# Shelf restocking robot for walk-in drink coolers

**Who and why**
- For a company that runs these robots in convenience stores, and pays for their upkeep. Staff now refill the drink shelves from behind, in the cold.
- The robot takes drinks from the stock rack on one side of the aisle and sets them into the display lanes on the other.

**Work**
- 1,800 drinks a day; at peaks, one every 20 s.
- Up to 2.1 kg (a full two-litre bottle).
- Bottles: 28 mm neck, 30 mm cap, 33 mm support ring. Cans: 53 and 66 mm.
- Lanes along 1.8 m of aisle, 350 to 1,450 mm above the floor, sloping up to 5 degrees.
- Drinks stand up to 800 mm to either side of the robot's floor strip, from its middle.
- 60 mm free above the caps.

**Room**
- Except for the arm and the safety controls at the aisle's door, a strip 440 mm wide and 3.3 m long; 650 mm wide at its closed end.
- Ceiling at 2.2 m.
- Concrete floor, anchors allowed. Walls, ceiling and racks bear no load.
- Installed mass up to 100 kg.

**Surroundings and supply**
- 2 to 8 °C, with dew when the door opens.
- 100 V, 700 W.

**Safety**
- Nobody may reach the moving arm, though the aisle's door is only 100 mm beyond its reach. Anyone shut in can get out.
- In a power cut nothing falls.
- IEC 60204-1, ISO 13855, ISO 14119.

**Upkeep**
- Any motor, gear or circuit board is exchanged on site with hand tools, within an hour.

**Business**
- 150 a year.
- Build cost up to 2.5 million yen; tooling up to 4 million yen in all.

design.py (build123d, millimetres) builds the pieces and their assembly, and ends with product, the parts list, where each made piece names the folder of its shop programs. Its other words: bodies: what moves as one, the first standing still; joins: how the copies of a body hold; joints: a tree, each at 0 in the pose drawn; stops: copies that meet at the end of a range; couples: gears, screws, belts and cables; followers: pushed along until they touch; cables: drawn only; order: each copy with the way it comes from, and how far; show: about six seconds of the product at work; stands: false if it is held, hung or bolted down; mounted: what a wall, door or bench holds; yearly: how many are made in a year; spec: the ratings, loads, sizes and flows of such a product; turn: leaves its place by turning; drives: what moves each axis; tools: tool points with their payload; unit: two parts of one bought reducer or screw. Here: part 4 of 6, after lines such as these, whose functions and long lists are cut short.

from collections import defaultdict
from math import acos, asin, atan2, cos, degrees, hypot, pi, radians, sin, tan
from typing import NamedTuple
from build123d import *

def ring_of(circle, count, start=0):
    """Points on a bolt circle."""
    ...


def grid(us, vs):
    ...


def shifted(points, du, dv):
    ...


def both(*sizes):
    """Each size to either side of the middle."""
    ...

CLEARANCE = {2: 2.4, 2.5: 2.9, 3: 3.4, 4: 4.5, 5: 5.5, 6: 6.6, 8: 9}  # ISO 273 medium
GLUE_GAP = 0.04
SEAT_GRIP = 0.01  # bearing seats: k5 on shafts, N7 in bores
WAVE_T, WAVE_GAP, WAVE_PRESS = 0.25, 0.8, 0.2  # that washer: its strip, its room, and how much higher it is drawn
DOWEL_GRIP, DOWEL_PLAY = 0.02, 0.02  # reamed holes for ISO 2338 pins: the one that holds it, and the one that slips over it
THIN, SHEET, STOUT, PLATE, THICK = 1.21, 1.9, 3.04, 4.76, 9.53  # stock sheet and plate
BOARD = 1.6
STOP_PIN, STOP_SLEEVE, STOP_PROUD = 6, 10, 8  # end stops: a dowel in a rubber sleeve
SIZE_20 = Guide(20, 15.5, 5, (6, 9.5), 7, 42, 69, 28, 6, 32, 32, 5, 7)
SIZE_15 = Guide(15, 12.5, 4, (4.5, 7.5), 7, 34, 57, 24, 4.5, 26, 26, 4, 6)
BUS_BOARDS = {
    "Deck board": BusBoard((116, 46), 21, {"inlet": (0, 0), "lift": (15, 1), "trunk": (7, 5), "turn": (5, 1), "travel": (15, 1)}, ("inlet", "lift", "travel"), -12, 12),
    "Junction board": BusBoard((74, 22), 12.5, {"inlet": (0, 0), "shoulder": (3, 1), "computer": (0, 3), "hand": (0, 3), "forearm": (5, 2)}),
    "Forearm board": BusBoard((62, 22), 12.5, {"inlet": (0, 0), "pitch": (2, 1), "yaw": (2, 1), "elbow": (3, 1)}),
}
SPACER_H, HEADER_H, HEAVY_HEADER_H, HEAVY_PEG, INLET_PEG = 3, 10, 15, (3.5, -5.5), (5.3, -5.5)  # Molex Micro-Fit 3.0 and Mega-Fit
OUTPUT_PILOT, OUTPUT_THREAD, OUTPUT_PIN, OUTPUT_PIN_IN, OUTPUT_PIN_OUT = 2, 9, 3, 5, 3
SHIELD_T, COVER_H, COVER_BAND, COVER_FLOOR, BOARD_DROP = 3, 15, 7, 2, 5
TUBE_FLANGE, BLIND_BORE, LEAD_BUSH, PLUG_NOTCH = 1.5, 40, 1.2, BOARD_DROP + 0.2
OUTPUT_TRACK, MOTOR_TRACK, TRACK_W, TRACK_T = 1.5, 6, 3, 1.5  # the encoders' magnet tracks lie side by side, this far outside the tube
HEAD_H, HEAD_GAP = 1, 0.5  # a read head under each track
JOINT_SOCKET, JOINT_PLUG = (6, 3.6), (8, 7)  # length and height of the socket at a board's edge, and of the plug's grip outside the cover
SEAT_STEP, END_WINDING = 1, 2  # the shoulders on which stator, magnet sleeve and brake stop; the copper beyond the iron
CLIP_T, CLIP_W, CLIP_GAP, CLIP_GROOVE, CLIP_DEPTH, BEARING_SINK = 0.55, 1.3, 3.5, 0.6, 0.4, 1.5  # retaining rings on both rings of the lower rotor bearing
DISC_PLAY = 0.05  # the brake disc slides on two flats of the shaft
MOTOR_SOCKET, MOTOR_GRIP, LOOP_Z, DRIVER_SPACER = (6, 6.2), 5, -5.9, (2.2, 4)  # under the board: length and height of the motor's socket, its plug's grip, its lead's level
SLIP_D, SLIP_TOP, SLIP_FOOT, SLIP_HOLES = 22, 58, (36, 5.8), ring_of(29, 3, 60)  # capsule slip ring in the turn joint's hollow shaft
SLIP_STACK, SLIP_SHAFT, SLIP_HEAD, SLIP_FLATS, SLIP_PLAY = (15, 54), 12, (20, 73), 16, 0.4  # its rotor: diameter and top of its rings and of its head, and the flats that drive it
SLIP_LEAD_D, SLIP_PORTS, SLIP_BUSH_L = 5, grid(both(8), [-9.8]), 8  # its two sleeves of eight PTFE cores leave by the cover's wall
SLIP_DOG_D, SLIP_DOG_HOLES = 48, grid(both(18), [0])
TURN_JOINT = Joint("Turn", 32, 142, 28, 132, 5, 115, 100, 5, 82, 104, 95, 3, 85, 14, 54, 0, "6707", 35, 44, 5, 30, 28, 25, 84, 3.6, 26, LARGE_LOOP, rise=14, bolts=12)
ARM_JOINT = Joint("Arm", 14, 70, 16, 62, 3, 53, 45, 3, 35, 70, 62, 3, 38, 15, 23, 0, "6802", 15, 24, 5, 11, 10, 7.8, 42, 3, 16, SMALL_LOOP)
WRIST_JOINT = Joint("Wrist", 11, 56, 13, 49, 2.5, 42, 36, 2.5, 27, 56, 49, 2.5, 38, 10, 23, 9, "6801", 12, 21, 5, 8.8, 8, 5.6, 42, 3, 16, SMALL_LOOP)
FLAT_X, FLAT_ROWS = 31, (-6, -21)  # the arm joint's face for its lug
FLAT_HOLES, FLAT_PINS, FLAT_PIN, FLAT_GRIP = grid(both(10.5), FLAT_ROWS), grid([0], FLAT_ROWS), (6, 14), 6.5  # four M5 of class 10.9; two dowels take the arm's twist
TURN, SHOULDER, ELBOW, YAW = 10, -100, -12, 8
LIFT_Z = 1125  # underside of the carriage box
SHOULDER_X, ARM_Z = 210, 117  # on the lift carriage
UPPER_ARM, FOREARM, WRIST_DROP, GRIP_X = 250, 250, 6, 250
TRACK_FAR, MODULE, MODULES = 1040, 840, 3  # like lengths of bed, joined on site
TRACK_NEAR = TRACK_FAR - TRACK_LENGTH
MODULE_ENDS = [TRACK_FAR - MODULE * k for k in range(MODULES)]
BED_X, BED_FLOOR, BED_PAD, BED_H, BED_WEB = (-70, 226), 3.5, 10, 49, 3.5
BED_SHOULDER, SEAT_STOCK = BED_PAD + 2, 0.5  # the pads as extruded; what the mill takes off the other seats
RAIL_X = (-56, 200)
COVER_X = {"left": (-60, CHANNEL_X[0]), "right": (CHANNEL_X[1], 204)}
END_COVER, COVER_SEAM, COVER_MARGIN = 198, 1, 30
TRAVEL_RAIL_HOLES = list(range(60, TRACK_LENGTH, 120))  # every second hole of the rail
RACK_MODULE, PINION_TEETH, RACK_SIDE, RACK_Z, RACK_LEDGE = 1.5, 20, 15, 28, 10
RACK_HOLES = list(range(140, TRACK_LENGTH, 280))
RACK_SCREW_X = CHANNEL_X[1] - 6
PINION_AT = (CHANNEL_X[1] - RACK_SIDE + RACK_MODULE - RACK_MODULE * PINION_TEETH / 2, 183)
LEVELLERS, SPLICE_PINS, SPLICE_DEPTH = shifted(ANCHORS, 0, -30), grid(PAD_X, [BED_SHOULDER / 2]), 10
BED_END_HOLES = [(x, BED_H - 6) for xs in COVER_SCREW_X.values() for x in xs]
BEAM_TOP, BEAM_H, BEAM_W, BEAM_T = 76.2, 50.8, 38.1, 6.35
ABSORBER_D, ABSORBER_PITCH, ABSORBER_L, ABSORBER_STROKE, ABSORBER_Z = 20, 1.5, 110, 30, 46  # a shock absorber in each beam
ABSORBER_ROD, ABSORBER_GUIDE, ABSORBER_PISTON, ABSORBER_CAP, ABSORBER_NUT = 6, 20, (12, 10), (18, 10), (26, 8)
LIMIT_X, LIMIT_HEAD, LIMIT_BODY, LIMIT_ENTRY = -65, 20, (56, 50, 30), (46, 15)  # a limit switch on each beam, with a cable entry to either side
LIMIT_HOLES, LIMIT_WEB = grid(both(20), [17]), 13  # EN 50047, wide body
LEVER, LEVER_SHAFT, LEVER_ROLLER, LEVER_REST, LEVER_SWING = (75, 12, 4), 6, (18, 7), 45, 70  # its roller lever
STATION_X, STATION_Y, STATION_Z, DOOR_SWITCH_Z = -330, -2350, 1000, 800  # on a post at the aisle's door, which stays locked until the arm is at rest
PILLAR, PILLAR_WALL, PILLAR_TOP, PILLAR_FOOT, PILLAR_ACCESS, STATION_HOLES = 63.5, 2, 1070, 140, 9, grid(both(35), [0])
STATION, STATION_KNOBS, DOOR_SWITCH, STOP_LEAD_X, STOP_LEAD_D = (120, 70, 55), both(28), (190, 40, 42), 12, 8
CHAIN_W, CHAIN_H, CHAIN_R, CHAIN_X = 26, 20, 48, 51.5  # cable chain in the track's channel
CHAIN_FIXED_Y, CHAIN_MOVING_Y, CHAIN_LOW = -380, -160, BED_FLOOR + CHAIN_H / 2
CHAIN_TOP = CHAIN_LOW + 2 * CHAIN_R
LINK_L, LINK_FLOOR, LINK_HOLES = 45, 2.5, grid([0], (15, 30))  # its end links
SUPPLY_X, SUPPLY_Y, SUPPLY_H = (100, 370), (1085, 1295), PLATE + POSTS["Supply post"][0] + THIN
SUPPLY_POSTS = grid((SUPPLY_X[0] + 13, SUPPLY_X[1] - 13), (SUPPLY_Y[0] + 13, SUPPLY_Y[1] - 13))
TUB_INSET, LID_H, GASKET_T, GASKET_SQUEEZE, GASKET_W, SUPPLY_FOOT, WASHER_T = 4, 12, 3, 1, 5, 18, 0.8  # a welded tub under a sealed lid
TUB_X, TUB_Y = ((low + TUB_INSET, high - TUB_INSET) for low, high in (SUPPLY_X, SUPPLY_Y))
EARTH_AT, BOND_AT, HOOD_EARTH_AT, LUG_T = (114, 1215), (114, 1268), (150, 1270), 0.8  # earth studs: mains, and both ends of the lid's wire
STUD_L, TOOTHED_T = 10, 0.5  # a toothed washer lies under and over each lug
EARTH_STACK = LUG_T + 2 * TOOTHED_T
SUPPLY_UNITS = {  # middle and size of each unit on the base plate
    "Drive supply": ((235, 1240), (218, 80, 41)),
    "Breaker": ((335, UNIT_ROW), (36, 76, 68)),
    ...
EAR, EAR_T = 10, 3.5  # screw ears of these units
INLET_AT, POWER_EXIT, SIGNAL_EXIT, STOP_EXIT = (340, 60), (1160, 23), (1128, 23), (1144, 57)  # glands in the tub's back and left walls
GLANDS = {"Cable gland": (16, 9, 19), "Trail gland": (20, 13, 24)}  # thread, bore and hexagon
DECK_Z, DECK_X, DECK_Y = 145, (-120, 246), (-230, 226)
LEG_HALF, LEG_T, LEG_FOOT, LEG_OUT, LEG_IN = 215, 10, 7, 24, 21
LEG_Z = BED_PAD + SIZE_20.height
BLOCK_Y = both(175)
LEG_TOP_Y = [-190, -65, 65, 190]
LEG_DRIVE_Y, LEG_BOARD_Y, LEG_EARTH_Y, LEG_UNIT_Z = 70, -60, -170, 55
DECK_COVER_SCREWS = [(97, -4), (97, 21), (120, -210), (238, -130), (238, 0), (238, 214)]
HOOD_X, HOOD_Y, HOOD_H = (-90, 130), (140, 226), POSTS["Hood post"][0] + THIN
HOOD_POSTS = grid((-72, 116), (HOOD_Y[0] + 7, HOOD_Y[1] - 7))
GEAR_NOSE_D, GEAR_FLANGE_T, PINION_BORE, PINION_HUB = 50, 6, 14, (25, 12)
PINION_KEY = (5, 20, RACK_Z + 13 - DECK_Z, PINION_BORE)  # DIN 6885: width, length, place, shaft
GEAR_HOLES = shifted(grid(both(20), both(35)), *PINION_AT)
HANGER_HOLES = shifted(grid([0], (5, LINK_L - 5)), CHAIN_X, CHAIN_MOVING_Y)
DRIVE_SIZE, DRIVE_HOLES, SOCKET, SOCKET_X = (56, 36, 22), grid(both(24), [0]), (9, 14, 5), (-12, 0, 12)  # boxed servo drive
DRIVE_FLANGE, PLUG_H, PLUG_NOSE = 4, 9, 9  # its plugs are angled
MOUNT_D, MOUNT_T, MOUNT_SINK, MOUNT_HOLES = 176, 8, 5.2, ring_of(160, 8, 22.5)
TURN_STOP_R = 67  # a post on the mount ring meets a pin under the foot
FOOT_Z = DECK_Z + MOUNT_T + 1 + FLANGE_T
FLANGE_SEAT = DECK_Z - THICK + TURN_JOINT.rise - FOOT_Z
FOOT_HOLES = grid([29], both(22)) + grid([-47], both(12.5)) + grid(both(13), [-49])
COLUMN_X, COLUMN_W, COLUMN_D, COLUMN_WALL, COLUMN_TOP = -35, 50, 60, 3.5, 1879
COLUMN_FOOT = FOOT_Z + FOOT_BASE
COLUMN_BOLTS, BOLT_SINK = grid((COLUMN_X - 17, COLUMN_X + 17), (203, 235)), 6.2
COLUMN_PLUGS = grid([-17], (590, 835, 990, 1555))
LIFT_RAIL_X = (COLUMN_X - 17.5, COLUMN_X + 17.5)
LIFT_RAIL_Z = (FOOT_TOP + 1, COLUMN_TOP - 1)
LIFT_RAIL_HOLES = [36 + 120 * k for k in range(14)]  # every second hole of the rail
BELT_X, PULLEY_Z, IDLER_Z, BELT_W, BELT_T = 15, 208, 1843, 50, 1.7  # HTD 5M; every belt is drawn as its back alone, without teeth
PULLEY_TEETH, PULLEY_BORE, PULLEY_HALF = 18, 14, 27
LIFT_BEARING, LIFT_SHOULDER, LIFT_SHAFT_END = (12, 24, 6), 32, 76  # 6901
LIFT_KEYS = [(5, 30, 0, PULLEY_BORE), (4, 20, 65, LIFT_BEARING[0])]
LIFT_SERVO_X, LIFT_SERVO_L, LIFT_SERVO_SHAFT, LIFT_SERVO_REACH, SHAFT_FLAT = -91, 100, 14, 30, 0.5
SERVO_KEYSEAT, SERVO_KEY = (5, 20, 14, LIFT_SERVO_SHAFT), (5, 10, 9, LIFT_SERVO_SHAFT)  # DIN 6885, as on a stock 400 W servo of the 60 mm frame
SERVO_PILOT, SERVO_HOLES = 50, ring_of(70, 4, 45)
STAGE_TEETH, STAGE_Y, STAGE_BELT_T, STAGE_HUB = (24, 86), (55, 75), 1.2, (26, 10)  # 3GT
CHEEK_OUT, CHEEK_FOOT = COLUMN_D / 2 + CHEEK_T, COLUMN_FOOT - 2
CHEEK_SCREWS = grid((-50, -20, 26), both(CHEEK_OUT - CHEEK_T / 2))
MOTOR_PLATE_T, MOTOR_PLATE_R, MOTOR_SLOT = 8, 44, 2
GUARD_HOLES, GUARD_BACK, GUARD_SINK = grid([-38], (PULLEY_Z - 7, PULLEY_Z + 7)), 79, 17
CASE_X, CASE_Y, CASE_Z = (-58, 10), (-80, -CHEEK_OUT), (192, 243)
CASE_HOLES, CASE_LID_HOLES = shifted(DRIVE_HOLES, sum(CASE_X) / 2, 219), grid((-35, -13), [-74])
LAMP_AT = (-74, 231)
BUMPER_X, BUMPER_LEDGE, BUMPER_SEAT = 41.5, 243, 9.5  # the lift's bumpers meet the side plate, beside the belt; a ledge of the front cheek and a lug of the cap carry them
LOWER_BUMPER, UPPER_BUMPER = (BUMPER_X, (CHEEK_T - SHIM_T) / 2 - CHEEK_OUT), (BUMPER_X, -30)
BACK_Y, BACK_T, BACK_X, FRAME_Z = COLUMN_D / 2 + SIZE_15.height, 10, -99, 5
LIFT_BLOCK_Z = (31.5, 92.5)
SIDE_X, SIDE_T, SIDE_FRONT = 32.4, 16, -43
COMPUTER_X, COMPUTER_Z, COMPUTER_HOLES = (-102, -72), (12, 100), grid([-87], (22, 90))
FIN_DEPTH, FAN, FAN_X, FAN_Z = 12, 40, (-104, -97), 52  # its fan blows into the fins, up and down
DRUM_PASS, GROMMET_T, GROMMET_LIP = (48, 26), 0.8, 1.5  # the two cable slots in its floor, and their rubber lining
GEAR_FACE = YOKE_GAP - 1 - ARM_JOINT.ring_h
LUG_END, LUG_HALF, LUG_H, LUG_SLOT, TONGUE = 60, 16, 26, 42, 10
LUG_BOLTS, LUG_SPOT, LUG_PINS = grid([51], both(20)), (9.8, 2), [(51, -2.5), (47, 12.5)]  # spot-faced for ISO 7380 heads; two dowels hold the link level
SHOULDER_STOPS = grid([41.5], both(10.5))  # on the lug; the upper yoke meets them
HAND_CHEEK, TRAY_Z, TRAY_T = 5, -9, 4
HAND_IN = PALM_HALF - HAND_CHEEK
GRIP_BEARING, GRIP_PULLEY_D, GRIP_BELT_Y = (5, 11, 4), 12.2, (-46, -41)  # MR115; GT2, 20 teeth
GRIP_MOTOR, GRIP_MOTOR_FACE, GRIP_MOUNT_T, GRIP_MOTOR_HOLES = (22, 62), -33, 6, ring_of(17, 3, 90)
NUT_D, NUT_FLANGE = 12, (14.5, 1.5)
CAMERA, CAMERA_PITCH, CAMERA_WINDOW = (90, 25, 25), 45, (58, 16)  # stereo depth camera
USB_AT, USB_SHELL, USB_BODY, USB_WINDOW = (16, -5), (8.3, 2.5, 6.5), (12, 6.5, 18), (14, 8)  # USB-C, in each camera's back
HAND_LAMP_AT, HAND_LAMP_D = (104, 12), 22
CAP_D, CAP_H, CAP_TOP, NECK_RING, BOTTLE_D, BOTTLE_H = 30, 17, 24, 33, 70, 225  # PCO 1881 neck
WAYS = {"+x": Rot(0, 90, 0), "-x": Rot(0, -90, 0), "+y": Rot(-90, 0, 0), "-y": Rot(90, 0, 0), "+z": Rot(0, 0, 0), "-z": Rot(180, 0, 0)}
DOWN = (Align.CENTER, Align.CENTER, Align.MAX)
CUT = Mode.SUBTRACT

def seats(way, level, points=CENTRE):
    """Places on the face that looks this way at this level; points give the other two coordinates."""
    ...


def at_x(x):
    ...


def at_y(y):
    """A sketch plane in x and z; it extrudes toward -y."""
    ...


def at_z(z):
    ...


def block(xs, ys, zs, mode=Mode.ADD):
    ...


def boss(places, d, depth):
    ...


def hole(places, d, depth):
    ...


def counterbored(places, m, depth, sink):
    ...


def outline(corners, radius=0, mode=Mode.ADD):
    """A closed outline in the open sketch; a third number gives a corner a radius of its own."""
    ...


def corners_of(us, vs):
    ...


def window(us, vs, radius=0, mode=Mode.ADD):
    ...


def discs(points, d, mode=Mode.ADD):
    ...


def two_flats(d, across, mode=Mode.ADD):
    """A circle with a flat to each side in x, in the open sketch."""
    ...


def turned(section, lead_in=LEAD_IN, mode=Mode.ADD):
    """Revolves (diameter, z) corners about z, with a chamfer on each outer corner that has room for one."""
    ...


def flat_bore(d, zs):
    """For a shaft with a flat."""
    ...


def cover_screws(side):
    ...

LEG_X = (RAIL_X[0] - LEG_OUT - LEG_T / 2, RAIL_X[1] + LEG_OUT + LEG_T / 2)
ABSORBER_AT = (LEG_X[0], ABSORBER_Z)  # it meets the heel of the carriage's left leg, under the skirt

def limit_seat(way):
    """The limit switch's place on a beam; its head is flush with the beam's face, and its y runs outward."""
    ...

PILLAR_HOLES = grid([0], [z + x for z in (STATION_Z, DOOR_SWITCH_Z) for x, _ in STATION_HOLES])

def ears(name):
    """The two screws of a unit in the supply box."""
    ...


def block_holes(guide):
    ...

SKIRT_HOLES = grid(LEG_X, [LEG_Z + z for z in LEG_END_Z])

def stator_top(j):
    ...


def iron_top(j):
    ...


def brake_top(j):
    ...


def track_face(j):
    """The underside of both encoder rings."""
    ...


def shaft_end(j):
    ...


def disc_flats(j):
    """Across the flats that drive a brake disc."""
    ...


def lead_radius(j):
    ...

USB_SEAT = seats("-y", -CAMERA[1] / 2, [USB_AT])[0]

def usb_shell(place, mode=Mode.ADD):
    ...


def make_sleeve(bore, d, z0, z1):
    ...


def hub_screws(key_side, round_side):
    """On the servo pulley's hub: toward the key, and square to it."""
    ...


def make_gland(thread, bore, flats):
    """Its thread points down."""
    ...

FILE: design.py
def make_shock_absorber():
    """z = 0 is its nose, on which the cap stops. Oil, orifices and return spring are left out"""
    rod, bore, floor = ABSORBER_ROD + 0.1, ABSORBER_PISTON[0] + 0.1, -ABSORBER_GUIDE - ABSORBER_PISTON[1] - ABSORBER_STROKE - 1
    with BuildPart() as part:
        turned([(0, -ABSORBER_L), (ABSORBER_D, -ABSORBER_L), (ABSORBER_D, 0), (0, 0)])
        turned([(0, floor), (bore, floor), (bore, -ABSORBER_GUIDE), (rod, -ABSORBER_GUIDE), (rod, 0), (0, 0)], 0, CUT)
        for side in (-1, 1):  # spanner flats
            block((side * (ABSORBER_D / 2 - 1), side * ABSORBER_D), both(ABSORBER_D), (-ABSORBER_L, 8 - ABSORBER_L), CUT)
    return part.part


def make_absorber_plunger():
    (piston, length), (cap, height), low = ABSORBER_PISTON, ABSORBER_CAP, -ABSORBER_GUIDE
    with BuildPart() as part:
        turned([(0, low - length), (piston, low - length), (piston, low), (ABSORBER_ROD, low), (ABSORBER_ROD, ABSORBER_STROKE),
                (cap, ABSORBER_STROKE), (cap, ABSORBER_STROKE + height), (0, ABSORBER_STROKE + height)])
    return part.part


def make_limit_switch():
    """z = 0 is its back, and the origin lies on its lever's axis."""
    (width, length, height), head, inlet = LIMIT_BODY, LIMIT_HEAD / 2, make_gland(*GLANDS["Cable gland"])
    with BuildPart() as part:
        with BuildSketch():
            window(both(width / 2), (head, head + length), 3)
            window(both(head), (-head, length), 3)
        extrude(amount=height)
        with Locations(*seats("+x", width / 2, [LIMIT_ENTRY]), *seats("-x", -width / 2, [LIMIT_ENTRY])):
            add(inlet)
        counterbored(seats("+z", height, LIMIT_HOLES), 4, height, height - LIMIT_WEB)
        hole(seats("+z", height), LEVER_SHAFT + 0.1, height / 2)
        hole(seats("+z", height / 2), LEVER[1] + 0.1, LEVER[2])
    return part.part


def make_limit_lever():
    """It points along +x. Its roller is drawn as one with it"""
    (length, width, t), height = LEVER, LIMIT_BODY[2]
    low = height + 1
    with BuildPart() as part:
        with BuildSketch(at_z(low)):
            with Locations((length / 2, 0)):
                SlotCenterToCenter(length, width)
        extrude(amount=t)
        boss(seats("-z", low + t, [(length, 0)]), *LEVER_ROLLER)
        boss(seats("+z", low), LEVER_SHAFT, low - height / 2)
        boss(seats("+z", height / 2), width, t)  # the cam in the switch's head
    return part.part


def make_gear_ring(j):
    """The crossed-roller bearing's outer ring with the hat-shaped flexspline."""
    with BuildPart() as part:
        turned([(j.flex_d, 0), (j.d, 0), (j.d, j.ring_h), (j.output_d + 0.1, j.ring_h), (j.output_d + 0.1, 1), (j.flex_d + 0.8, 1), (j.flex_d + 0.8, j.ring_h - 1), (j.flex_d, j.ring_h - 1)], 0.3)
        hole(seats("+z", j.ring_h, j.ring_holes), CLEARANCE[j.ring_screw], j.ring_h)
        if j is not TURN_JOINT:
            hole(seats("+z", j.ring_h, j.ring_holes), 2 * j.ring_screw, j.ring_screw + 1)
        if j is WRIST_JOINT:
            hole(seats("+z", j.ring_h, ring_of(j.ring_circle, 1)), OUTPUT_PIN - DOWEL_GRIP, OUTPUT_PIN_IN)
    return part.part


def output_thread(j):
    return max(OUTPUT_THREAD, 2 * j.output_screw)


def make_gear_output(j):
    """The inner ring with the circular spline."""
    with BuildPart() as part:
        turned([(j.flex_d + 1, 1.1), (j.output_d, 1.1), (j.output_d, j.top), (j.flex_d + 3, j.top), (j.flex_d + 3, j.ring_h), (j.flex_d + 1, j.ring_h)], 0.3)
        hole(seats("+z", j.top, j.output_holes), j.output_screw, output_thread(j))
        hole(seats("+z", j.top, j.output_pin), OUTPUT_PIN + DOWEL_PLAY, OUTPUT_PIN_IN)
    return part.part


def make_wave_generator(j):
    hub, cam = j.shaft_d + 4, j.flex_d - 0.1
    with BuildPart() as part:
        turned([(j.shaft_d - 1, 3.5), (hub, 3.5), (hub, j.ring_h - 7), (cam, j.ring_h - 7), (cam, j.ring_h - 2), (j.shaft_d - 1, j.ring_h - 2)], 0.3)
    return part.part


def make_stator(j):
    """Twelve wound teeth in a laminated ring, whose back stands clear of the copper."""
    top, air = stator_top(j), j.rotor_d + 0.8
    inner, outer, low = air / 2 + 1.2, j.stator_d / 2 - 2.2, top - j.stator_l + END_WINDING
    with BuildPart() as part:
        turned([(air, iron_top(j)), (j.stator_d, iron_top(j)), (j.stator_d, low), (air, low)], 0)
        with Locations((0, 0, top)), PolarLocations((inner + outer) / 2, 12):
            Box(outer - inner, 0.2 * air + 0.6, j.stator_l, align=DOWN)
    return part.part


def make_magnet_rotor(j):
    return make_sleeve(j.shaft_d + 2 * SEAT_STEP + GLUE_GAP, j.rotor_d, stator_top(j) - j.stator_l + END_WINDING, iron_top(j))


def make_brake(j):
    """Coil, springs and armature."""
    top, hub, disc = brake_top(j), j.shaft_d + 6.2, j.shaft_d + 14.2
    with BuildPart() as part:
        turned([(hub, top), (j.mouth, top), (j.mouth, top - j.brake_l), (hub, top - j.brake_l), (hub, top - j.brake_l + 1), (disc, top - j.brake_l + 1), (disc, top - j.brake_l + 3), (hub, top - j.brake_l + 3)], 0)
        hole(seats("+z", top, [(-lead_radius(j), 0)]), j.lead_d + 0.2, j.brake_l)
    return part.part


def make_brake_disc(j):
    """Its hub slides on the shaft's flats, so it finds its own place between armature and plate."""
    low = brake_top(j) - j.brake_l + 1.1
    with BuildPart() as part:
        turned([(0, low), (j.shaft_d + 14, low), (j.shaft_d + 14, low + 1.8), (j.shaft_d + 6, low + 1.8), (j.shaft_d + 6, low + 7), (0, low + 7)], 0)
        with BuildSketch(at_z(low)):
            two_flats(j.shaft_d + 2 * SEAT_STEP + DISC_PLAY, disc_flats(j) + DISC_PLAY)
        extrude(amount=j.brake_l, mode=CUT)
    return part.part


def make_clip(bore, z):
    """A single-turn retaining ring of flat wire."""
    with BuildPart() as part:
        turned(corners_of((bore, bore + 2 * CLIP_W), (z, z + CLIP_T)), 0)
        block((0, bore), both(CLIP_GAP / 2), (z, z + CLIP_T), CUT)
    return part.part


def make_shaft_clip(j):
    return make_clip(j.shaft_d - 2 * CLIP_DEPTH, -CLIP_T)


def make_bore_clip(j):
    return make_clip(j.bearing_d + 2 * (CLIP_DEPTH - CLIP_W), 0)


def make_drum_grommet():
    with BuildPart() as part:
        for z, height, over, mode in ((0, STOUT, 0.1, Mode.ADD), (-GROMMET_T, GROMMET_T, GROMMET_LIP, Mode.ADD), (STOUT, GROMMET_T, GROMMET_LIP, Mode.ADD), (-GROMMET_T, 2 * STOUT, -GROMMET_T, CUT)):
            with BuildSketch(at_z(z)):
                SlotOverall(*(size + 2 * over for size in DRUM_PASS))
            extrude(amount=height, mode=mode)
    return part.part


def make_slip_ring():
    """Its case with the brushes; z = 0 is the rim of the turn joint's cover."""
    floor, (foot_d, foot_h) = COVER_FLOOR - COVER_H, SLIP_FOOT
    with BuildPart() as part:
        turned([(0, floor), (foot_d, floor), (foot_d, floor + foot_h), (SLIP_D, floor + foot_h), (SLIP_D, SLIP_TOP), (SLIP_SHAFT + 0.1, SLIP_TOP),
                (SLIP_SHAFT + 0.1, SLIP_STACK[1] + 0.1), (SLIP_STACK[0] + 0.1, SLIP_STACK[1] + 0.1), (SLIP_STACK[0] + 0.1, 0), (0, 0)])
        hole(seats("-z", floor, SLIP_HOLES), 3, foot_h)
    return part.part


def make_slip_rotor():
    (d, top), neck = SLIP_HEAD, SLIP_TOP + 0.5
    with BuildPart() as part:
        turned([(0, 0.1), (SLIP_STACK[0], 0.1), SLIP_STACK, (SLIP_SHAFT, SLIP_STACK[1]), (SLIP_SHAFT, neck), (0, neck)], 0)
        with BuildSketch(at_z(neck)):
            two_flats(d, SLIP_FLATS)
        extrude(amount=top - neck)
        chamfer(part.faces().sort_by(Axis.Z)[-1].edges(), 1)
    return part.part


def make_shaft_seal(j):
    rim, lip = j.bearing_d - 3, j.shaft_d + SEAT_GRIP
    with BuildPart() as part:
        turned([(lip, 1.2), (lip, 2), (rim, 2), (rim, WAVE_GAP - 1), (rim - 2, WAVE_GAP - 1), (rim - 2, 1.2)], 0)
    return part.part


def make_lead_bush(j):
    """It lines the shield's hole for the motor's leads; z = 0 is the shield's face on the housing."""
    return make_sleeve(j.lead_d + 0.2, j.lead_d + LEAD_BUSH + 0.2, -SHIELD_T, j.bearing_w)


def track_of(j, offset):
    """Inner and outer diameter of a magnet track."""
    return [j.tube_d + 2 * offset + side for side in both(TRACK_W)]


def make_motor_encoder(j):
    """A cup on the rotor shaft's end; its track reaches down round the output's."""
    (inner, outer), bore, end = track_of(j, MOTOR_TRACK), j.shaft_d + SEAT_GRIP + GLUE_GAP, shaft_end(j)
    with BuildPart() as part:
        turned([(bore, end), (inner, end), (inner, track_face(j)), (outer, track_face(j)), (outer, end + 1), (bore + 2, end + 1), (bore + 2, end + 2.5), (bore, end + 2.5)], 0)
    return part.part


def make_output_encoder(j):
    return make_sleeve(j.tube_d + GLUE_GAP, track_of(j, OUTPUT_TRACK)[1], track_face(j), track_face(j) + TRACK_T)


def socket_mouth(j, mode=Mode.ADD):
    """What enters a driver board's socket; a cut corner keys it. z = 0 is the board's top face."""
    (length, height), half = JOINT_SOCKET, j.socket_w / 2 - 0.6
    with BuildSketch(at_x(j.board_d / 2)) as mouth:
        outline([(-half, 0.5), (half, 0.5), (half, height - 1.5), (half - 1, height - 0.5), (-half, height - 0.5)])
    extrude(mouth.sketch, 1 - length, mode=mode)


def plug_end(j):
    """Where the lead leaves a joint's plug."""
    return j.body_d / 2 + 0.5 + JOINT_PLUG[0]


def make_joint_plug(j):
    """It goes in from outside, through the cover's notch."""
    height, (grip_l, grip_h) = JOINT_SOCKET[1], JOINT_PLUG
    with BuildPart() as part:
        socket_mouth(j)
        block((j.board_d / 2, plug_end(j)), both(j.socket_w / 2), (0, height))
        block((plug_end(j) - grip_l, plug_end(j)), both(j.socket_w / 2 + 1), ((height - grip_h) / 2, (height + grip_h) / 2))
    return part.part


def loop_end(j):
    """Where the motor's lead enters its plug; x runs on into the socket, and z = 0 is the board's top face."""
    (x0, y0), (x, y) = j.loop[-2:]
    return Pos(x, y, 0) * Rot(0, 0, degrees(atan2(y - y0, x - x0)))


def motor_socket_w(j):
    return round(0.7 * j.socket_w)


def make_motor_plug(j):
    """Phases and brake; a cut corner keys it."""
    (length, height), half = MOTOR_SOCKET, motor_socket_w(j) / 2 - 0.6
    top, low = -BOARD - 1.4, 0.4 - BOARD - height
    with BuildPart() as part:
        with BuildSketch(loop_end(j) * Plane.YZ.location):
            outline([(-half, low), (half, low), (half, top - 1), (half - 1, top), (-half, top)])
        extrude(amount=MOTOR_GRIP + length - 1)
    return part.part


def make_driver_board(j):
    """Read heads for both encoder rings and the bus socket above, power stage and motor socket below; z = 0 is its top face."""
    r, (length, height) = j.board_d / 2, MOTOR_SOCKET
    with BuildPart() as part:
        boss(seats("+z", 0), j.board_d, BOARD)
        with Locations((0, j.tube_d / 2 + MOTOR_TRACK, 0), (0, -j.tube_d / 2 - OUTPUT_TRACK, 0)):
            Box(TRACK_W, TRACK_W, HEAD_H, align=(Align.CENTER, Align.CENTER, Align.MIN))
        with Locations((0, 0, -BOARD)):
            with Locations((-2, r - 13.5)), GridLocations(5, 5, 3, 2):
                Box(4, 4, 1, align=DOWN)  # transistors
            with PolarLocations(r - 8, 2, 235, 70):
                Cylinder(3, 5, align=DOWN)  # capacitors
            with Locations((-4, 18 - r)):
                Box(6, 6, 1, align=DOWN)  # controller
            with Locations(loop_end(j) * Pos(MOTOR_GRIP + length / 2, 0, 0)):
                Box(length, motor_socket_w(j), height, align=DOWN)
        add(make_motor_plug(j), mode=CUT)
        block((-r, 5.5 - lead_radius(j)), both(j.lead_d + 0.8), (-BOARD, 0), CUT)  # the motor's lead passes here
        block((r - JOINT_SOCKET[0], r), both(j.socket_w / 2), (0, JOINT_SOCKET[1]))
        socket_mouth(j, CUT)
        if j is TURN_JOINT:
            hole(seats("+z", 0), j.tube_bore + 1, BOARD)
        hole(seats("+z", 0, j.board_holes), CLEARANCE[2], BOARD)
    return part.part


def make_computer():
    with BuildPart() as part:
        block(COMPUTER_X, (SIDE_FRONT, BACK_Y), COMPUTER_Z)
        with Locations((COMPUTER_X[0], (SIDE_FRONT + BACK_Y) / 2, sum(COMPUTER_Z) / 2)), GridLocations(0, 8, 1, 11):  # fins
            Box(2 * FIN_DEPTH, 5, COMPUTER_Z[1] - COMPUTER_Z[0], mode=CUT)
        block(FAN_X, both(FAN / 2), (FAN_Z - FAN / 2, FAN_Z + FAN / 2))
        with BuildSketch(at_x(FAN_X[0])):  # the fan's blades are left out
            discs([(0, FAN_Z)], FAN - 2)
            discs([(0, FAN_Z)], 0.4 * FAN, CUT)
        extrude(amount=FAN_X[1] - FAN_X[0], mode=CUT)
        hole(seats("+y", BACK_Y, COMPUTER_HOLES) + seats("-y", SIDE_FRONT, COMPUTER_HOLES), 3, 8)
    return part.part


def make_camera():
    """It looks along +y; z = 0 is its top."""
    length, depth, height = CAMERA
    with BuildPart() as part:
        with BuildSketch(at_y(depth / 2)):
            with Locations((0, -height / 2)):
                SlotOverall(length, height)
        extrude(amount=depth)
        fillet(part.faces().sort_by(Axis.Y)[0].edges(), 3)
        with BuildSketch(at_y(depth / 2)):
            with Locations((0, -height / 2)):
                SlotOverall(*CAMERA_WINDOW)
        extrude(amount=1, mode=CUT)
        hole(seats("+z", 0, grid(both(CAMERA_PITCH / 2), [0])), 3, 6)
        usb_shell(USB_SEAT, CUT)
    return part.part


def make_camera_plug():
    with BuildPart() as part:
        with BuildSketch():
            RectangleRounded(*USB_BODY[:2], 2)
        extrude(amount=USB_BODY[2])
        usb_shell(Pos(0, 0, 0))
    return part.part


def make_camera_window():
    _, depth, height = CAMERA
    with BuildPart() as part:
        with BuildSketch(at_y(depth / 2)):
            with Locations((0, -height / 2)):
                SlotOverall(*(size - 0.1 for size in CAMERA_WINDOW))
        extrude(amount=1)
        hole(seats("+y", depth / 2, grid((-21, -10, 4, 21), [-height / 2])), 7, 0.4)  # lenses
    return part.part


def make_hand_lamp():
    with BuildPart() as part:
        turned([(0, -HAND_CHEEK), (HAND_LAMP_D, -HAND_CHEEK), (HAND_LAMP_D, 0), (HAND_LAMP_D + 3, 0), (HAND_LAMP_D + 3, 1), (HAND_LAMP_D - 4, 2), (0, 2.5)], 0)
    return part.part


def make_grip_motor():
    with BuildPart() as part:
        turned([(0, -GRIP_MOTOR[1]), (GRIP_MOTOR[0], -GRIP_MOTOR[1]), (GRIP_MOTOR[0], 0), (10, 0), (10, 2), (4.1, 2), (4.1, -20), (0, -20)])
        hole(seats("+z", 0, GRIP_MOTOR_HOLES), 2, 4)
    return part.part


def make_grip_shaft(d=4):
    end = GRIP_MOTOR_FACE - GRIP_BELT_Y[0]
    with BuildPart() as part:
        turned([(0, -19.9), (d, -19.9), (d, end), (0, end)], 0)
        block((d / 2 - SHAFT_FLAT, d), both(d), (end - 6, end), CUT)
    return part.part


def make_grip_pulley(bore, hub=0):
    width = GRIP_BELT_Y[1] - GRIP_BELT_Y[0]
    with BuildPart() as part:
        boss(seats("+z", width), GRIP_PULLEY_D, width)
        boss(seats("+z", width + hub), 6.5, width)
        hole(seats("+z", width - 0.5, ring_of(GRIP_PULLEY_D - 0.3, 20)), 1.1, width - 1)
        flat_bore(bore, (0, width + hub))
    return part.part


def make_lead_screw():
    journal, end = GRIP_BEARING[0], HAND_IN + GRIP_BEARING[2]
    with BuildPart() as part:
        turned([(0, -end), (journal, -end), (journal, GRIP_BELT_Y[1]), (8, GRIP_BELT_Y[1]), (8, HAND_IN - 0.5), (6.5, HAND_IN - 0.5), (6.5, HAND_IN), (journal, HAND_IN), (journal, end), (0, end)], 0)
        block((journal / 2 - SHAFT_FLAT, journal), both(journal), (-end, GRIP_BELT_Y[1]), CUT)
    return part.part


def make_lead_nut():
    with BuildPart() as part:
        turned([(8.1, -10), (NUT_D, -10), (NUT_D, -NUT_FLANGE[1]), (NUT_FLANGE[0], -NUT_FLANGE[1]), (NUT_FLANGE[0], 0), (8.1, 0)], 0.3)
    return part.part


def make_bottle():
    """600 ml, full; z = 0 is the top of its cap."""
    r, ring, foot = BOTTLE_D / 2, -CAP_H - 4, -BOTTLE_H
    with BuildPart() as part:
        with BuildSketch(Plane.XZ):
            with BuildLine():
                Polyline((0, -1.5), (13, -1.5), (13, ring + 2), (NECK_RING / 2, ring + 1.4), (NECK_RING / 2, ring), (13, ring), (13, ring - 5))
                Spline((13, ring - 5), (24, ring - 16), (r - 2, ring - 32), (r, ring - 48), tangents=((1, -0.8), (0, -1)))
                Polyline((r, ring - 48), (r, -124), (r - 4, -132))
                Spline((r - 4, -132), (r - 2.5, -165), (r, foot + 22), tangents=((0, -1), (0, -1)))
                Line((r, foot + 22), (r, foot + 12))
                RadiusArc((r, foot + 12), (r - 12, foot), 12)
                Polyline((r - 12, foot), (0, foot), (0, -1.5))
            make_face()
        revolve(axis=Axis.Z)
    return part.part


def make_bottle_cap():
    with BuildPart() as part:
        turned([(0, 0), (CAP_D, 0), (CAP_D, -CAP_H), (26, -CAP_H), (26, -1.5), (0, -1.5)], 0.6)
    return part.part


# ---------------------------------------------------------------- where everything sits, in the order of assembly
# Every screw goes in with medium thread-locker, except those of covers and earth studs.
FLOOR = Pos(0, 0, 0)
COLUMN = Rot(0, 0, TURN)
LIFT = COLUMN * Pos(0, 0, LIFT_Z)
BRACKET_END = LIFT * Pos(SHOULDER_X, 0, ARM_Z)
UPPER = BRACKET_END * Rot(0, 0, SHOULDER)
UPPER_END = UPPER * Pos(UPPER_ARM, 0, 0)
FORE = UPPER_END * Rot(0, 0, ELBOW)
WRIST = FORE * Pos(FOREARM, 0, -WRIST_DROP)
HAND = WRIST * Rot(0, 0, YAW)

PLACES, BODIES, JOINS, SCREWS, DOWELS = defaultdict(list), defaultdict(list), [], {}, {}
BODIES["track"] = []


def copy(piece, body, place):
    """Places one more copy of a piece on a body, and gives its name."""
    PLACES[piece].append(place)
    BODIES[body].append(name := f"{piece}-{len(PLACES[piece])}")
    return name


def point(frame, *at):
    return [round(v, 3) for v in (frame * Pos(*at)).position]


def heading(frame, way):
    return [round(v, 6) for v in (frame * WAYS[way] * Pos(0, 0, 1)).position - frame.position]


def put(names, frame=None, way="+z", travel=120):
    """A step of the order: these copies come in from that side."""
    step = {"put": [names] if isinstance(names, str) else list(names)}
    return step if frame is None else step | {"from": heading(frame, way), "travel": travel}


def group(name, steps, frame, way, travel=200):
    """What is built on the bench, and then put in as one."""
    return [{"group": name, "steps": steps}, put(f"@{name}", frame, way, travel)]


def joined(name, to, how):
    JOINS.append([name, to, how])
    return name


def screws(kind, m, length, body, frame, places):
    piece = f"{kind} screw M{m}x{length}"
    SCREWS[piece] = (kind, m, length)
    return put([copy(piece, body, frame * p) for p in places], frame * places[0], "+z", length + 25)


def dowels(d, length, proud, holder, body, frame, places):
    """Pins that are pressed into this copy at these places, and stand proud of them."""
    piece = f"Dowel {d}x{length}"
    DOWELS[piece] = (d, length)
    return put([joined(copy(piece, body, frame * p * Pos(0, 0, proud - length)), holder, "press") for p in places], frame * places[0], "+z", length + 10)


def output_dowels(link, body, frame, z, points, proud=OUTPUT_PIN_OUT):
    """They clock a link on a joint's output. They are pressed into the bare link and slip into the gear, whose bearing so takes no pressing force."""
    return dowels(OUTPUT_PIN, OUTPUT_PIN_IN + OUTPUT_PIN_OUT, proud, link, body, frame, seats("-z", z, points))


STOP_PARTS = {}


def stop_posts(axis, depth, holder, body, frame, places):
    """The buffered end stops of an axis."""
    pins = dowels(STOP_PIN, depth + STOP_PROUD, STOP_PROUD, holder, body, frame, places)
    STOP_PARTS[axis] = [joined(copy("Stop sleeve", body, frame * p), pin, "press") for p, pin in zip(places, pins["put"])]
    return [pins, put(STOP_PARTS[axis], frame * places[0], "+z", 2 * STOP_PROUD)]


def bearing(kind, place, shaft, seat, floats=False):
    """Both rings, pressed on the shaft and, unless it floats there, into the seat; each of these is a (copy, body)."""
    inner, outer = copy(f"Bearing {kind} inner", shaft[1], place), copy(f"Bearing {kind} outer", seat[1], place)
    return [joined(inner, shaft[0], "press"), outer if floats else joined(outer, seat[0], "press")]


def key(size, shaft, body, frame):
    """It is pressed into this shaft; with none, it lies in a longer keyseat, under a set screw."""
    width, length, z, d = size
    name = copy(f"Key {width}x{length}", body, frame * Pos(d / 2 - 0.6 * width, 0, z))
    return put(joined(name, shaft, "press") if shaft else name, frame, "+x", 20)


def plugs(drive, body, frame):
    return put([joined(copy("Plug", body, frame * Pos(x, 0, DRIVE_SIZE[2])), drive, "press") for x in SOCKET_X], frame, "+z", 20)


def wound(piece, body, place):
    return {"put": [copy(piece, body, place)], "in_place": "wound"}


def bus_board(piece, body, frame, length):
    """A bus board on two spacers; the frame's z = 0 is the face that it is screwed to."""
    holes = BUS_BOARDS[piece].holes
    return [put([copy("Board spacer", body, frame * Pos(*p, 0)) for p in holes], frame, "+z", 40), put(copy(piece, body, frame * Pos(0, 0, SPACER_H)), frame, "+z", 40),
            screws("Cap", 2.5, length, body, frame, seats("+z", SPACER_H + BOARD, holes))]


def gland(body, frame, piece="Cable gland"):
    return [put(copy(piece, body, frame), frame, "+z", 30), put(copy(f"{piece} nut", body, frame * Pos(0, 0, -SHEET)), frame, "-z", 15)]


def earth_lug(body, frame):
    """Between two toothed washers, on bare metal."""
    return [put(copy(piece, body, frame * Pos(0, 0, z)), frame, "+z", 100) for piece, z in (("Toothed washer", 0), ("Earth lug", TOOTHED_T), ("Toothed washer", TOOTHED_T + LUG_T))]


def chain_link(body, frame):
    return [put(copy("Chain link", body, frame), frame, "+z", 60), screws("Flat", 3, 6, body, frame, seats("+z", LINK_FLOOR, LINK_HOLES))]


JOINT_PARTS = {}


def slip_ring(cover, rim, fixed, moving, turn):
    """The bench steps of the turn joint's cover."""
    bushes = [joined(copy("Slip ring bush", fixed, rim * p), cover, "press") for p in seats("+x", (TURN_JOINT.board_d + 1) / 2, SLIP_PORTS)]
    return [put(cover), put(bushes, rim, "+x", 20), put([copy("Slip ring", fixed, rim), copy("Slip ring rotor", moving, rim * Rot(0, 0, turn))], rim, "+z", 30),
            screws("Button", 3, 8, fixed, rim, seats("-z", -COVER_H, SLIP_HOLES))]


def joint(j, axis, frame, fixed, moving, turn=0, plug=0):
    """The bench steps of a joint, short of the screws through its gear ring and its cover; its output and its plug stand turned by these angles.
    The magnets are bonded to the shaft first, which then rides into the stator on a mandrel through its bore."""
    rotor, out, end = f"{axis} rotor", frame * Rot(0, 0, turn), frame * Pos(0, 0, -j.length) * Rot(0, 0, plug)
    rim, race = end * Pos(0, 0, -SHIELD_T), end * Pos(0, 0, -BEARING_SINK)
    board = rim * Pos(0, 0, -BOARD_DROP)
    new = lambda piece, body, place=frame: copy(f"{j.name} {piece}", body, place)
    housing, shaft, shield = new("housing", fixed), new("shaft", rotor), new("shield", fixed, end)
    motor = [joined(new("stator", fixed), housing, "glue"), joined(new("rotor", rotor), shaft, "glue")]
    gear = [new("gear ring", fixed), new("gear output", moving, out), joined(new("wave generator", rotor), shaft, "press")]
    tube = joined(new("encoder tube", moving, out), gear[1], "glue")
    steps = [put(housing), put(copy(f"Wave washer {j.bearing_d}", fixed, frame * Pos(0, 0, WAVE_GAP - 1) * WAYS["-z"]), frame, "-z", 50),
             put(bearing(j.bearing, frame * Pos(0, 0, -j.bearing_w - 1), (shaft, rotor), (housing, fixed), floats=True), frame, "-z", 50), put(motor[0], frame, "-z", 50),
             *group(f"{axis} shaft", [put(shaft), put(motor[1], frame, "-z", 50)], frame, "-z", 80)]
    if j.brake_l:
        steps.append(put([joined(new("brake", fixed), housing, "glue"), new("brake disc", rotor)], frame, "-z", 40))
    held = [put(shield), put(bearing(j.bearing, race, (shaft, rotor), (shield, fixed)), frame, "+z", 20), put(joined(new("bore clip", fixed, race * Pos(0, 0, j.bearing_w)), shield, "snap"), frame, "+z", 20),
            put(joined(new("lead bush", fixed, end * Pos(-lead_radius(j), 0, 0)), shield, "press"), frame, "-z", 20)]
    cover, driver = new("cover", fixed, rim), new("driver", fixed, board)
    steps += [*group(f"{axis} shield", held, frame, "-z", 30), put(joined(new("shaft clip", rotor, race), shaft, "snap"), frame, "-z", 20),
              put(joined(new("motor encoder", rotor), shaft, "glue"), frame, "-z", 20), put(joined(new("seal", fixed), housing, "press"), frame, "+z", 40),
              put(gear, frame, "+z", 40), put(tube, frame, "+z", 90), put(joined(new("output encoder", moving, out), tube, "glue"), frame, "-z", 20),
              put([copy("Driver spacer", fixed, board * Pos(*p, 0)) for p in j.board_holes], frame, "-z", 20), put(driver, frame, "-z", 20),
              screws("Cap", 2, 10, fixed, board, seats("-z", -BOARD, j.board_holes)),
              {"put": [joined(new("motor plug", fixed, board), driver, "press")], "path": [[MOTOR_SOCKET[0] * v for v in heading(board * loop_end(j), "-x")], [20 * v for v in heading(frame, "-z")]]}]
    steps += group("turn cover", slip_ring(cover, rim, fixed, moving, turn), frame, "-z", 100) if j is TURN_JOINT else [put(cover, frame, "-z", 40)]
    JOINT_PARTS[axis] = {"joint": j, "frame": frame, "body": fixed, "motor": motor, "gear": gear, "housing": housing, "cover": cover, "board": board}
    return steps + [put(joined(new("plug", fixed, board), driver, "press"), board, "+x", 30)]


TRACK_ENDS = {}

def track_end(name, y, way):
    """A beam with its shock absorber and limit switch. The absorber is screwed in until its nose is flush, and locked from behind."""
    end, (out, inward) = Pos(0, y, 0), ("+y", "-y")[::way]
    nose, switch = end * seats(inward, 0, [ABSORBER_AT])[0], end * limit_seat(way)
    plunger, lever = copy("Absorber plunger", f"{name} plunger", nose), copy("Limit lever", f"{name} limit lever", Pos(switch.position) * Rot(0, 0, -way * LEVER_REST))
    TRACK_ENDS[name] = {"nose": nose, "switch": switch, "swing": "+z" if way > 0 else "-z", "plunger": plunger, "limit lever": lever}
    return [put(copy(f"{name.title()} beam", "track", end), FLOOR, out, 40), screws("Cap", 5, 16, "track", end, seats(out, way * BEAM_T, BED_END_HOLES)),
            put([copy("Shock absorber", "track", nose), plunger], FLOOR, out, 60), put(copy("Absorber nut", "track", nose * Pos(0, 0, -BEAM_T)), FLOOR, out),
            put([copy("Limit switch", "track", switch), lever], FLOOR), screws("Cap", 4, 20, "track", switch, seats("+z", LIMIT_WEB, LIMIT_HOLES))]


def build_track():
    steps, beds = [], [Pos(0, y, 0) for y in MODULE_ENDS]
    for frame in beds:
        bed = copy("Track bed", "track", frame)
        steps += [put(bed, FLOOR if steps else None, "-y", 30), screws("Set", 6, 12, "track", frame, seats("+z", BED_SHOULDER, LEVELLERS))]
        if frame is not beds[-1]:
            steps.append(dowels(4, 2 * SPLICE_DEPTH, SPLICE_DEPTH, bed, "track", frame, seats("-y", -MODULE, SPLICE_PINS)))
    steps += chain_link("track", Pos(CHAIN_X, CHAIN_FIXED_Y, BED_FLOOR))
    for x in RAIL_X:
        rail = Pos(x, TRACK_NEAR, BED_PAD)
        steps += [put(copy("Travel rail", "track", rail), FLOOR), screws("Cap", 5, 16, "track", rail, seats("+z", SIZE_20.rail_web, grid([0], TRAVEL_RAIL_HOLES))),
                  put([copy("Travel block", "carriage", Pos(x, y, BED_PAD)) for y in BLOCK_Y], FLOOR, "+y", TRACK_FAR + 300)]
    steps += [put(copy("Rack", "track", FLOOR), FLOOR), screws("Cap", 4, 20, "track", FLOOR, seats("+z", RACK_Z + RACK_SIDE - 5, [(RACK_SCREW_X, TRACK_NEAR + y) for y in RACK_HOLES]))]
    for x, turn in zip(RAIL_X, (180, 0)):
        leg = Pos(x, 0, LEG_Z) * Rot(0, 0, turn)
        steps += [put(copy("Leg", "carriage", leg), FLOOR), screws("Button", 5, 12, "carriage", leg, seats("+z", LEG_FOOT, [p for y in BLOCK_Y for p in shifted(block_holes(SIZE_20), 0, y)]))]
    for side, frame in grid(COVER_X, beds):
        steps += [put([copy(f"{side.title()} end cover", "track", frame * Pos(0, 0, BED_H)), copy(f"{side.title()} cover", "track", frame * Pos(0, -END_COVER, BED_H))], FLOOR),
                  screws("Button", 4, 10, "track", frame, seats("+z", BED_H + STOUT, cover_screws(side)))]
    steps += track_end("far", TRACK_FAR, 1) + track_end("near", TRACK_NEAR, -1)
    station, door = seats("+x", STATION_X, grid([STATION_Y], (STATION_Z, DOOR_SWITCH_Z)))
    knobs = [copy(piece, "track", station * Pos(x, 0, STATION[2])) for piece, x in zip(("Stop button", "Reset switch"), STATION_KNOBS)]
    spot = Pos(STATION_X - PILLAR / 2, STATION_Y, 0)
    foot = copy("Pillar foot", "track", spot)
    return steps + [put(foot, FLOOR), put(joined(copy("Stop pillar", "track", spot), foot, "weld"), FLOOR), put([copy("Stop station", "track", station), *knobs], station),
                    put([copy("Door switch", "track", door), copy("Escape release", "track", door * Pos(0, 0, DOOR_SWITCH[2]))], door),
                    screws("Cap", 4, 10, "track", spot, seats("-x", PILLAR / 2 - PILLAR_WALL, PILLAR_HOLES)) | {"travel": PILLAR + 25}]


def build_supply():
    steps, base = [], copy("Supply base", "track", FLOOR)
    for name, (at, _) in SUPPLY_UNITS.items():
        steps += [put(copy(name, "track", Pos(*at, PLATE)), FLOOR), screws("Cap", 4, 8, "track", FLOOR, seats("+z", PLATE + EAR_T, ears(name)))]
    for p in (EARTH_AT, BOND_AT):
        steps += [*earth_lug("track", Pos(*p, PLATE) * Rot(0, 0, -90)), screws("Cap", 4, 6, "track", FLOOR, seats("+z", PLATE + EARTH_STACK, [p]))]
    walls = [joined(copy(piece, "track", FLOOR), base, "weld") for piece in ("Left wall", "Right wall")]
    joined(*walls, "weld")
    tub = [put(base, FLOOR, "+y", 60), *(put(wall, FLOOR) for wall in walls), *gland("track", seats("+y", TUB_Y[1], [INLET_AT])[0])]
    for at, piece in ((POWER_EXIT, "Trail gland"), (SIGNAL_EXIT, "Cable gland"), (STOP_EXIT, "Cable gland")):
        tub += gland("track", seats("-x", TUB_X[0], [at])[0], piece)
    lid, stud = copy("Supply hood", "track", Pos(0, 0, SUPPLY_H - LID_H)), seats("-z", SUPPLY_H - THIN, [HOOD_EARTH_AT])[0]
    hood = [put(lid), put(joined(copy("Lid gasket", "track", Pos(0, 0, SUPPLY_H - THIN - GASKET_T)), lid, "glue"), FLOOR, "-z", 20),
            put(joined(copy("Breaker boot", "track", Pos(*SUPPLY_UNITS["Breaker"][0], SUPPLY_H)), lid, "press"), FLOOR, "+z", 20),
            put(joined(copy("Earth stud", "track", stud * Pos(0, 0, -THIN)), lid, "press"), FLOOR, "+z", 20), *earth_lug("track", stud), put(copy("Earth nut", "track", stud * Pos(0, 0, EARTH_STACK)), stud, "+z", 20)]
    return tub + steps + [put([copy("Supply post", "track", Pos(*p, PLATE)) for p in SUPPLY_POSTS], FLOOR), *group("supply hood", hood, FLOOR, "+z"),
                          put([copy("Sealing washer", "track", Pos(*p, SUPPLY_H)) for p in SUPPLY_POSTS], FLOOR), screws("Button", 4, 8, "track", FLOOR, seats("+z", SUPPLY_H + WASHER_T, SUPPLY_POSTS))]


LEG_WALL = Pos(RAIL_X[1] + LEG_OUT, 0, LEG_Z + LEG_UNIT_Z) * Rot(0, -90, 0) * Rot(0, 0, 90)  # x runs along the leg, z looks inward
DECK, DECK_TAP, TRAVEL_DRIVE = Pos(0, 0, DECK_Z), LEG_WALL * Pos(LEG_BOARD_Y, 0, 0) * Rot(0, 0, 180), LEG_WALL * Pos(LEG_DRIVE_Y, 0, 0)
PITCH_NOTCH = 60  # where that joint's lead comes out


def build_carriage():
    j, body, drive, gear, earth = TURN_JOINT, "carriage", TRAVEL_DRIVE, Pos(*PINION_AT, DECK_Z), LEG_WALL * Pos(LEG_EARTH_Y, 0, 0)
    unit, frame, wheel = copy("Servo drive", body, drive), DECK * Pos(0, 0, -THICK - j.ring_h), Pos(*PINION_AT, RACK_Z)
    steps = [put(unit, drive, "+z", 40), screws("Cap", 3, 12, body, drive, seats("+z", DRIVE_FLANGE, DRIVE_HOLES)), plugs(unit, body, drive), *bus_board("Deck board", body, DECK_TAP, 10),
             *earth_lug(body, earth), screws("Cap", 4, 10, body, earth, seats("+z", EARTH_STACK))]
    turn = joint(j, "turn", frame, body, "column", TURN) + [screws("Button", 3, 25, body, frame, seats("-z", j.bottom, j.cover_holes))]
    shaft = copy("Travel shaft", "pinion", gear)
    servo = [put([copy("Travel servo", body, gear), shaft]), key(PINION_KEY, shaft, "pinion", gear), put(copy("Pinion", "pinion", wheel), FLOOR, "-z", 40),
             screws("Set", 4, 5, "pinion", wheel, seats("+y", PINION_BORE / 2 + 5, [(0, RACK_SIDE + PINION_HUB[1] / 2)]))]
    hanger, under = copy("Trail hanger", body, FLOOR), Pos(CHAIN_X, CHAIN_MOVING_Y, CHAIN_TOP + CHAIN_H / 2) * Rot(0, 180, 0)
    ring = copy("Mount ring", body, DECK)
    turn += [put(ring, FLOOR), *stop_posts("turn", MOUNT_T, ring, body, DECK, seats("+z", MOUNT_T, [(TURN_STOP_R, 0)])),
             screws("Cap", 5, 50, body, DECK, seats("+z", MOUNT_T - MOUNT_SINK, j.ring_holes))]
    deck = [put(copy("Deck", body, DECK)), put(hanger, FLOOR, "-z"), screws("Cap", 4, 20, body, FLOOR, seats("-z", CHAIN_TOP + CHAIN_H / 2 + 4.5, HANGER_HOLES)),
            put([joined(copy("Insert M3", body, under * Pos(*p, 0)), hanger, "press") for p in LINK_HOLES], under, "+z", 20), *chain_link(body, under),
            *group("turn joint", turn, FLOOR, "+z"), screws("Flat", 5, 20, body, DECK, seats("+z", MOUNT_T, MOUNT_HOLES))]
    steps += [*group("deck", deck, FLOOR, "+z"), screws("Flat", 5, 20, body, DECK, seats("+z", 0, grid(LEG_X, LEG_TOP_Y))),
              *group("travel drive", servo, FLOOR, "+z"), screws("Cap", 5, 14, body, DECK, seats("+z", GEAR_FLANGE_T, GEAR_HOLES))]
    for way, y, face in (("+y", LEG_HALF, LEG_HALF + STOUT), ("-y", -LEG_HALF - STOUT, -LEG_HALF - STOUT)):
        steps += [put(copy("Skirt", body, Pos(0, y, 0)), FLOOR, way, 40), screws("Button", 4, 10, body, FLOOR, seats(way, face, SKIRT_HOLES))]
    return steps + [put(copy("Deck cover", body, DECK), FLOOR), screws("Button", 4, 10, body, DECK, seats("+z", SHEET, DECK_COVER_SCREWS)),
                    put([copy("Hood post", body, DECK * Pos(*p, 0)) for p in HOOD_POSTS], FLOOR), put(copy("Motor hood", body, DECK), FLOOR),
                    screws("Button", 4, 8, body, DECK, seats("+z", HOOD_H, HOOD_POSTS))]


PULLEY = COLUMN * seats("+y", 0, [(BELT_X, PULLEY_Z)])[0]  # z runs along the shaft
LIFT_SERVO = COLUMN * seats("+y", CHEEK_OUT, [(LIFT_SERVO_X, PULLEY_Z)])[0] * Rot(0, 0, 180)
IDLER = COLUMN * Pos(BELT_X, 0, IDLER_Z)
LIFT_DRIVE = seats("-y", -CHEEK_OUT, [(sum(CASE_X) / 2, CASE_HOLES[0][1])])[0]  # on the column
ON_BACK = Rot(-90, 0, 0) * Rot(0, 0, 180)  # a rail on the column's back, running up


def build_column():
    j, flange, body = TURN_JOINT, COLUMN * Pos(0, 0, FOOT_Z), "column"
    cheeks, shaft = [copy("Back cheek", body, COLUMN), copy("Front cheek", body, COLUMN)], copy("Lift shaft", "lift pulley", PULLEY)
    sole = copy("Foot plate", body, COLUMN)
    foot = [put(sole), put(cheeks, COLUMN, "+z", 20), screws("Flat", 5, 20, body, COLUMN, seats("-z", FOOT_Z, CHEEK_SCREWS)),
            dowels(STOP_PIN, 2 * STOP_PROUD, STOP_PROUD, sole, body, COLUMN, seats("-z", FOOT_Z, [(-TURN_STOP_R, 0)]))]
    STOP_PARTS["foot"] = foot[-1]["put"]
    rings = [bearing("6901", PULLEY * Pos(0, 0, z), (shaft, "lift pulley"), (cheek, body)) for cheek, z in zip(cheeks, (LIFT_SHOULDER, -LIFT_SHOULDER - LIFT_BEARING[2]))]
    dog = flange * Pos(0, 0, FLANGE_SEAT - OUTPUT_PILOT - SHEET)
    disc, pin = copy("Foot flange", body, flange), flange * Rot(0, 0, 180 / j.bolts) * Pos(j.output_circle / 2, 0, FLANGE_SEAT) * WAYS["-z"]
    hub = [put(disc), put(joined(copy("Diamond pin", body, pin), disc, "press"), COLUMN, "-z", 20),
           put(copy("Slip ring dog", body, dog), COLUMN, "-z", 20), screws("Button", 3, 8, body, dog, seats("-z", 0, SLIP_DOG_HOLES))]
    steps = [*group("foot flange", hub, COLUMN, "+z"), screws("Cap", 5, 16, body, flange, seats("+z", -5.5, j.output_holes)),
             *group("foot", foot, COLUMN, "+z"), screws("Cap", 6, 18, body, COLUMN, seats("+z", COLUMN_FOOT, FOOT_HOLES)),
             put(copy("Lift pulley", "lift pulley", PULLEY), COLUMN, "+x", 60),
             *group("lift shaft", [put(shaft), key(LIFT_KEYS[0], shaft, "lift pulley", PULLEY)], COLUMN, "+y", 85),
             put(rings[0], COLUMN, "+y", 50), put(rings[1], COLUMN, "-y", 30), key(LIFT_KEYS[1], shaft, "lift pulley", PULLEY),
             screws("Set", 4, 4, "lift pulley", PULLEY, seats("-y", -PULLEY_BORE / 2 - 4))]
    mast = [put(copy("Column", body, COLUMN)), screws("Button", 3, 6, body, COLUMN, seats("-y", -COLUMN_D / 2, COLUMN_PLUGS))]
    for x in LIFT_RAIL_X:
        rail = COLUMN * Pos(x, COLUMN_D / 2, LIFT_RAIL_Z[0]) * ON_BACK
        mast += [put(copy("Lift rail", body, rail), COLUMN, "+y", 30), screws("Cap", 4, 16, body, rail, seats("+z", SIZE_15.rail_web, grid([0], LIFT_RAIL_HOLES))),
                 put([copy("Lift block", "lift", LIFT * Pos(x, COLUMN_D / 2, z) * ON_BACK) for z in LIFT_BLOCK_Z], COLUMN, "+z", COLUMN_TOP - LIFT_Z + 50)]
    rotor, plate = copy("Lift rotor", "lift motor", LIFT_SERVO), copy("Motor plate", body, COLUMN)
    servo, stage = copy("Lift servo", body, LIFT_SERVO), sum(STAGE_Y) / 2
    wheel, shaft_r = LIFT_SERVO * Pos(0, 0, stage - CHEEK_OUT), LIFT_SERVO_SHAFT / 2
    motor = [put([servo, rotor]), key(SERVO_KEY, None, "lift motor", LIFT_SERVO), put(copy("Servo pulley", "lift motor", wheel), COLUMN, "+y", 40),
             *(screws("Set", 4, 4, "lift motor", wheel, [p]) for p in hub_screws(shaft_r + 0.4 * SERVO_KEY[0] + 4, shaft_r + 4)),
             put(joined(copy("Status lamp", body, COLUMN * seats("-y", CHEEK_OUT - LIFT_SERVO_L + 8, [LAMP_AT])[0]), servo, "glue"), COLUMN, "-y", 20)]
    drive = [put(plate), *group("lift servo", motor, COLUMN, "-y", 50), screws("Cap", 4, 14, body, LIFT_SERVO, seats("+z", MOTOR_PLATE_T, SERVO_HOLES))]
    case, unit = copy("Drive case", body, COLUMN), COLUMN * LIFT_DRIVE
    amplifier = copy("Servo drive", body, unit)
    box = [put(case), put([joined(copy("Insert M3", body, COLUMN * Pos(*p, CASE_Z[1])), case, "press") for p in CASE_LID_HOLES], COLUMN, "+z", 20)]
    return steps + [*group("mast", mast, COLUMN, "+z"), put(copy("Column shim", body, COLUMN), COLUMN, "-x", 60),
                    {"group": "lift drive", "steps": drive}, {"put": ["@lift drive"], "path": [point(COLUMN, 0, LIFT_SHAFT_END + 3 - CHEEK_OUT, 0), point(COLUMN, -200, 0, 0)]},
                    screws("Cap", 6, 85, body, COLUMN, seats("-y", BOLT_SINK - CHEEK_OUT, COLUMN_BOLTS)),
                    put(copy("Stage pulley", "lift pulley", PULLEY * Pos(0, 0, stage)), COLUMN, "+y", 30),
                    screws("Set", 4, 10, "lift pulley", PULLEY, seats("-y", -LIFT_BEARING[0] / 2 - SEAT_GRIP / 2 - 10, [(0, stage)])),
                    wound("Stage belt", body, COLUMN * seats("+y", stage, [(LIFT_SERVO_X, PULLEY_Z)])[0]),
                    put(copy("Stage guard", body, COLUMN), COLUMN, "+y", 30), screws("Cap", 3, 20, body, COLUMN, seats("+y", GUARD_BACK - GUARD_SINK, GUARD_HOLES)),
                    put(copy("Bumper", body, COLUMN * Pos(*LOWER_BUMPER, BUMPER_LEDGE)), COLUMN, "+z", 30),
                    put(amplifier, unit, "+z", 40), put([copy("Case post", body, unit * p) for p in seats("+z", DRIVE_FLANGE, DRIVE_HOLES)], unit, "+z", 40), plugs(amplifier, body, unit),
                    *group("drive case", box, COLUMN, "-y", 50), screws("Button", 3, 12, body, COLUMN, seats("-y", CASE_Y[0], CASE_HOLES)),
                    put(copy("Case lid", body, COLUMN * Pos(0, 0, CASE_Z[1])), COLUMN, "+z", 40), screws("Button", 3, 6, body, COLUMN, seats("+z", CASE_Z[1] + SHEET, CASE_LID_HOLES))]


def arm_joint(axis, frame, fixed, moving, turn):
    """A shoulder or elbow joint with its lug; the frame's x points at the link that carries it."""
    j, face, lug = ARM_JOINT, frame * Pos(0, 0, GEAR_FACE), copy("Lug", fixed, frame)
    steps = joint(j, axis, face, fixed, moving, turn, plug=-90) + [
        screws("Cap", 3, 20, fixed, face, seats("+z", j.ring_h - j.ring_screw - 1, j.ring_holes)), screws("Cap", 3, 14, fixed, face, seats("-z", j.rim - COVER_BAND + 3.2, j.cover_holes)),
        dowels(*FLAT_PIN, FLAT_PIN[1] / 2, JOINT_PARTS[axis]["housing"], fixed, face, seats("+x", FLAT_X, FLAT_PINS)),
        put(lug, frame, "+x", 30), screws("Lug", 5, 16, fixed, face, seats("+x", FLAT_X + FLAT_GRIP, FLAT_HOLES))]
    JOINT_PARTS[axis]["lug"] = lug
    return steps + (stop_posts(axis, STOP_PROUD, lug, fixed, frame, seats("+z", LUG_H, SHOULDER_STOPS)) if axis == "shoulder" else [])


def lug_bolts(axis, body, frame):
    return [dowels(4, 30, -1, JOINT_PARTS[axis]["lug"], body, frame, seats("+y", LUG_HALF, LUG_PINS)), screws("Button", 5, 30, body, frame, seats("+y", LUG_HALF - LUG_SPOT[1], LUG_BOLTS))]
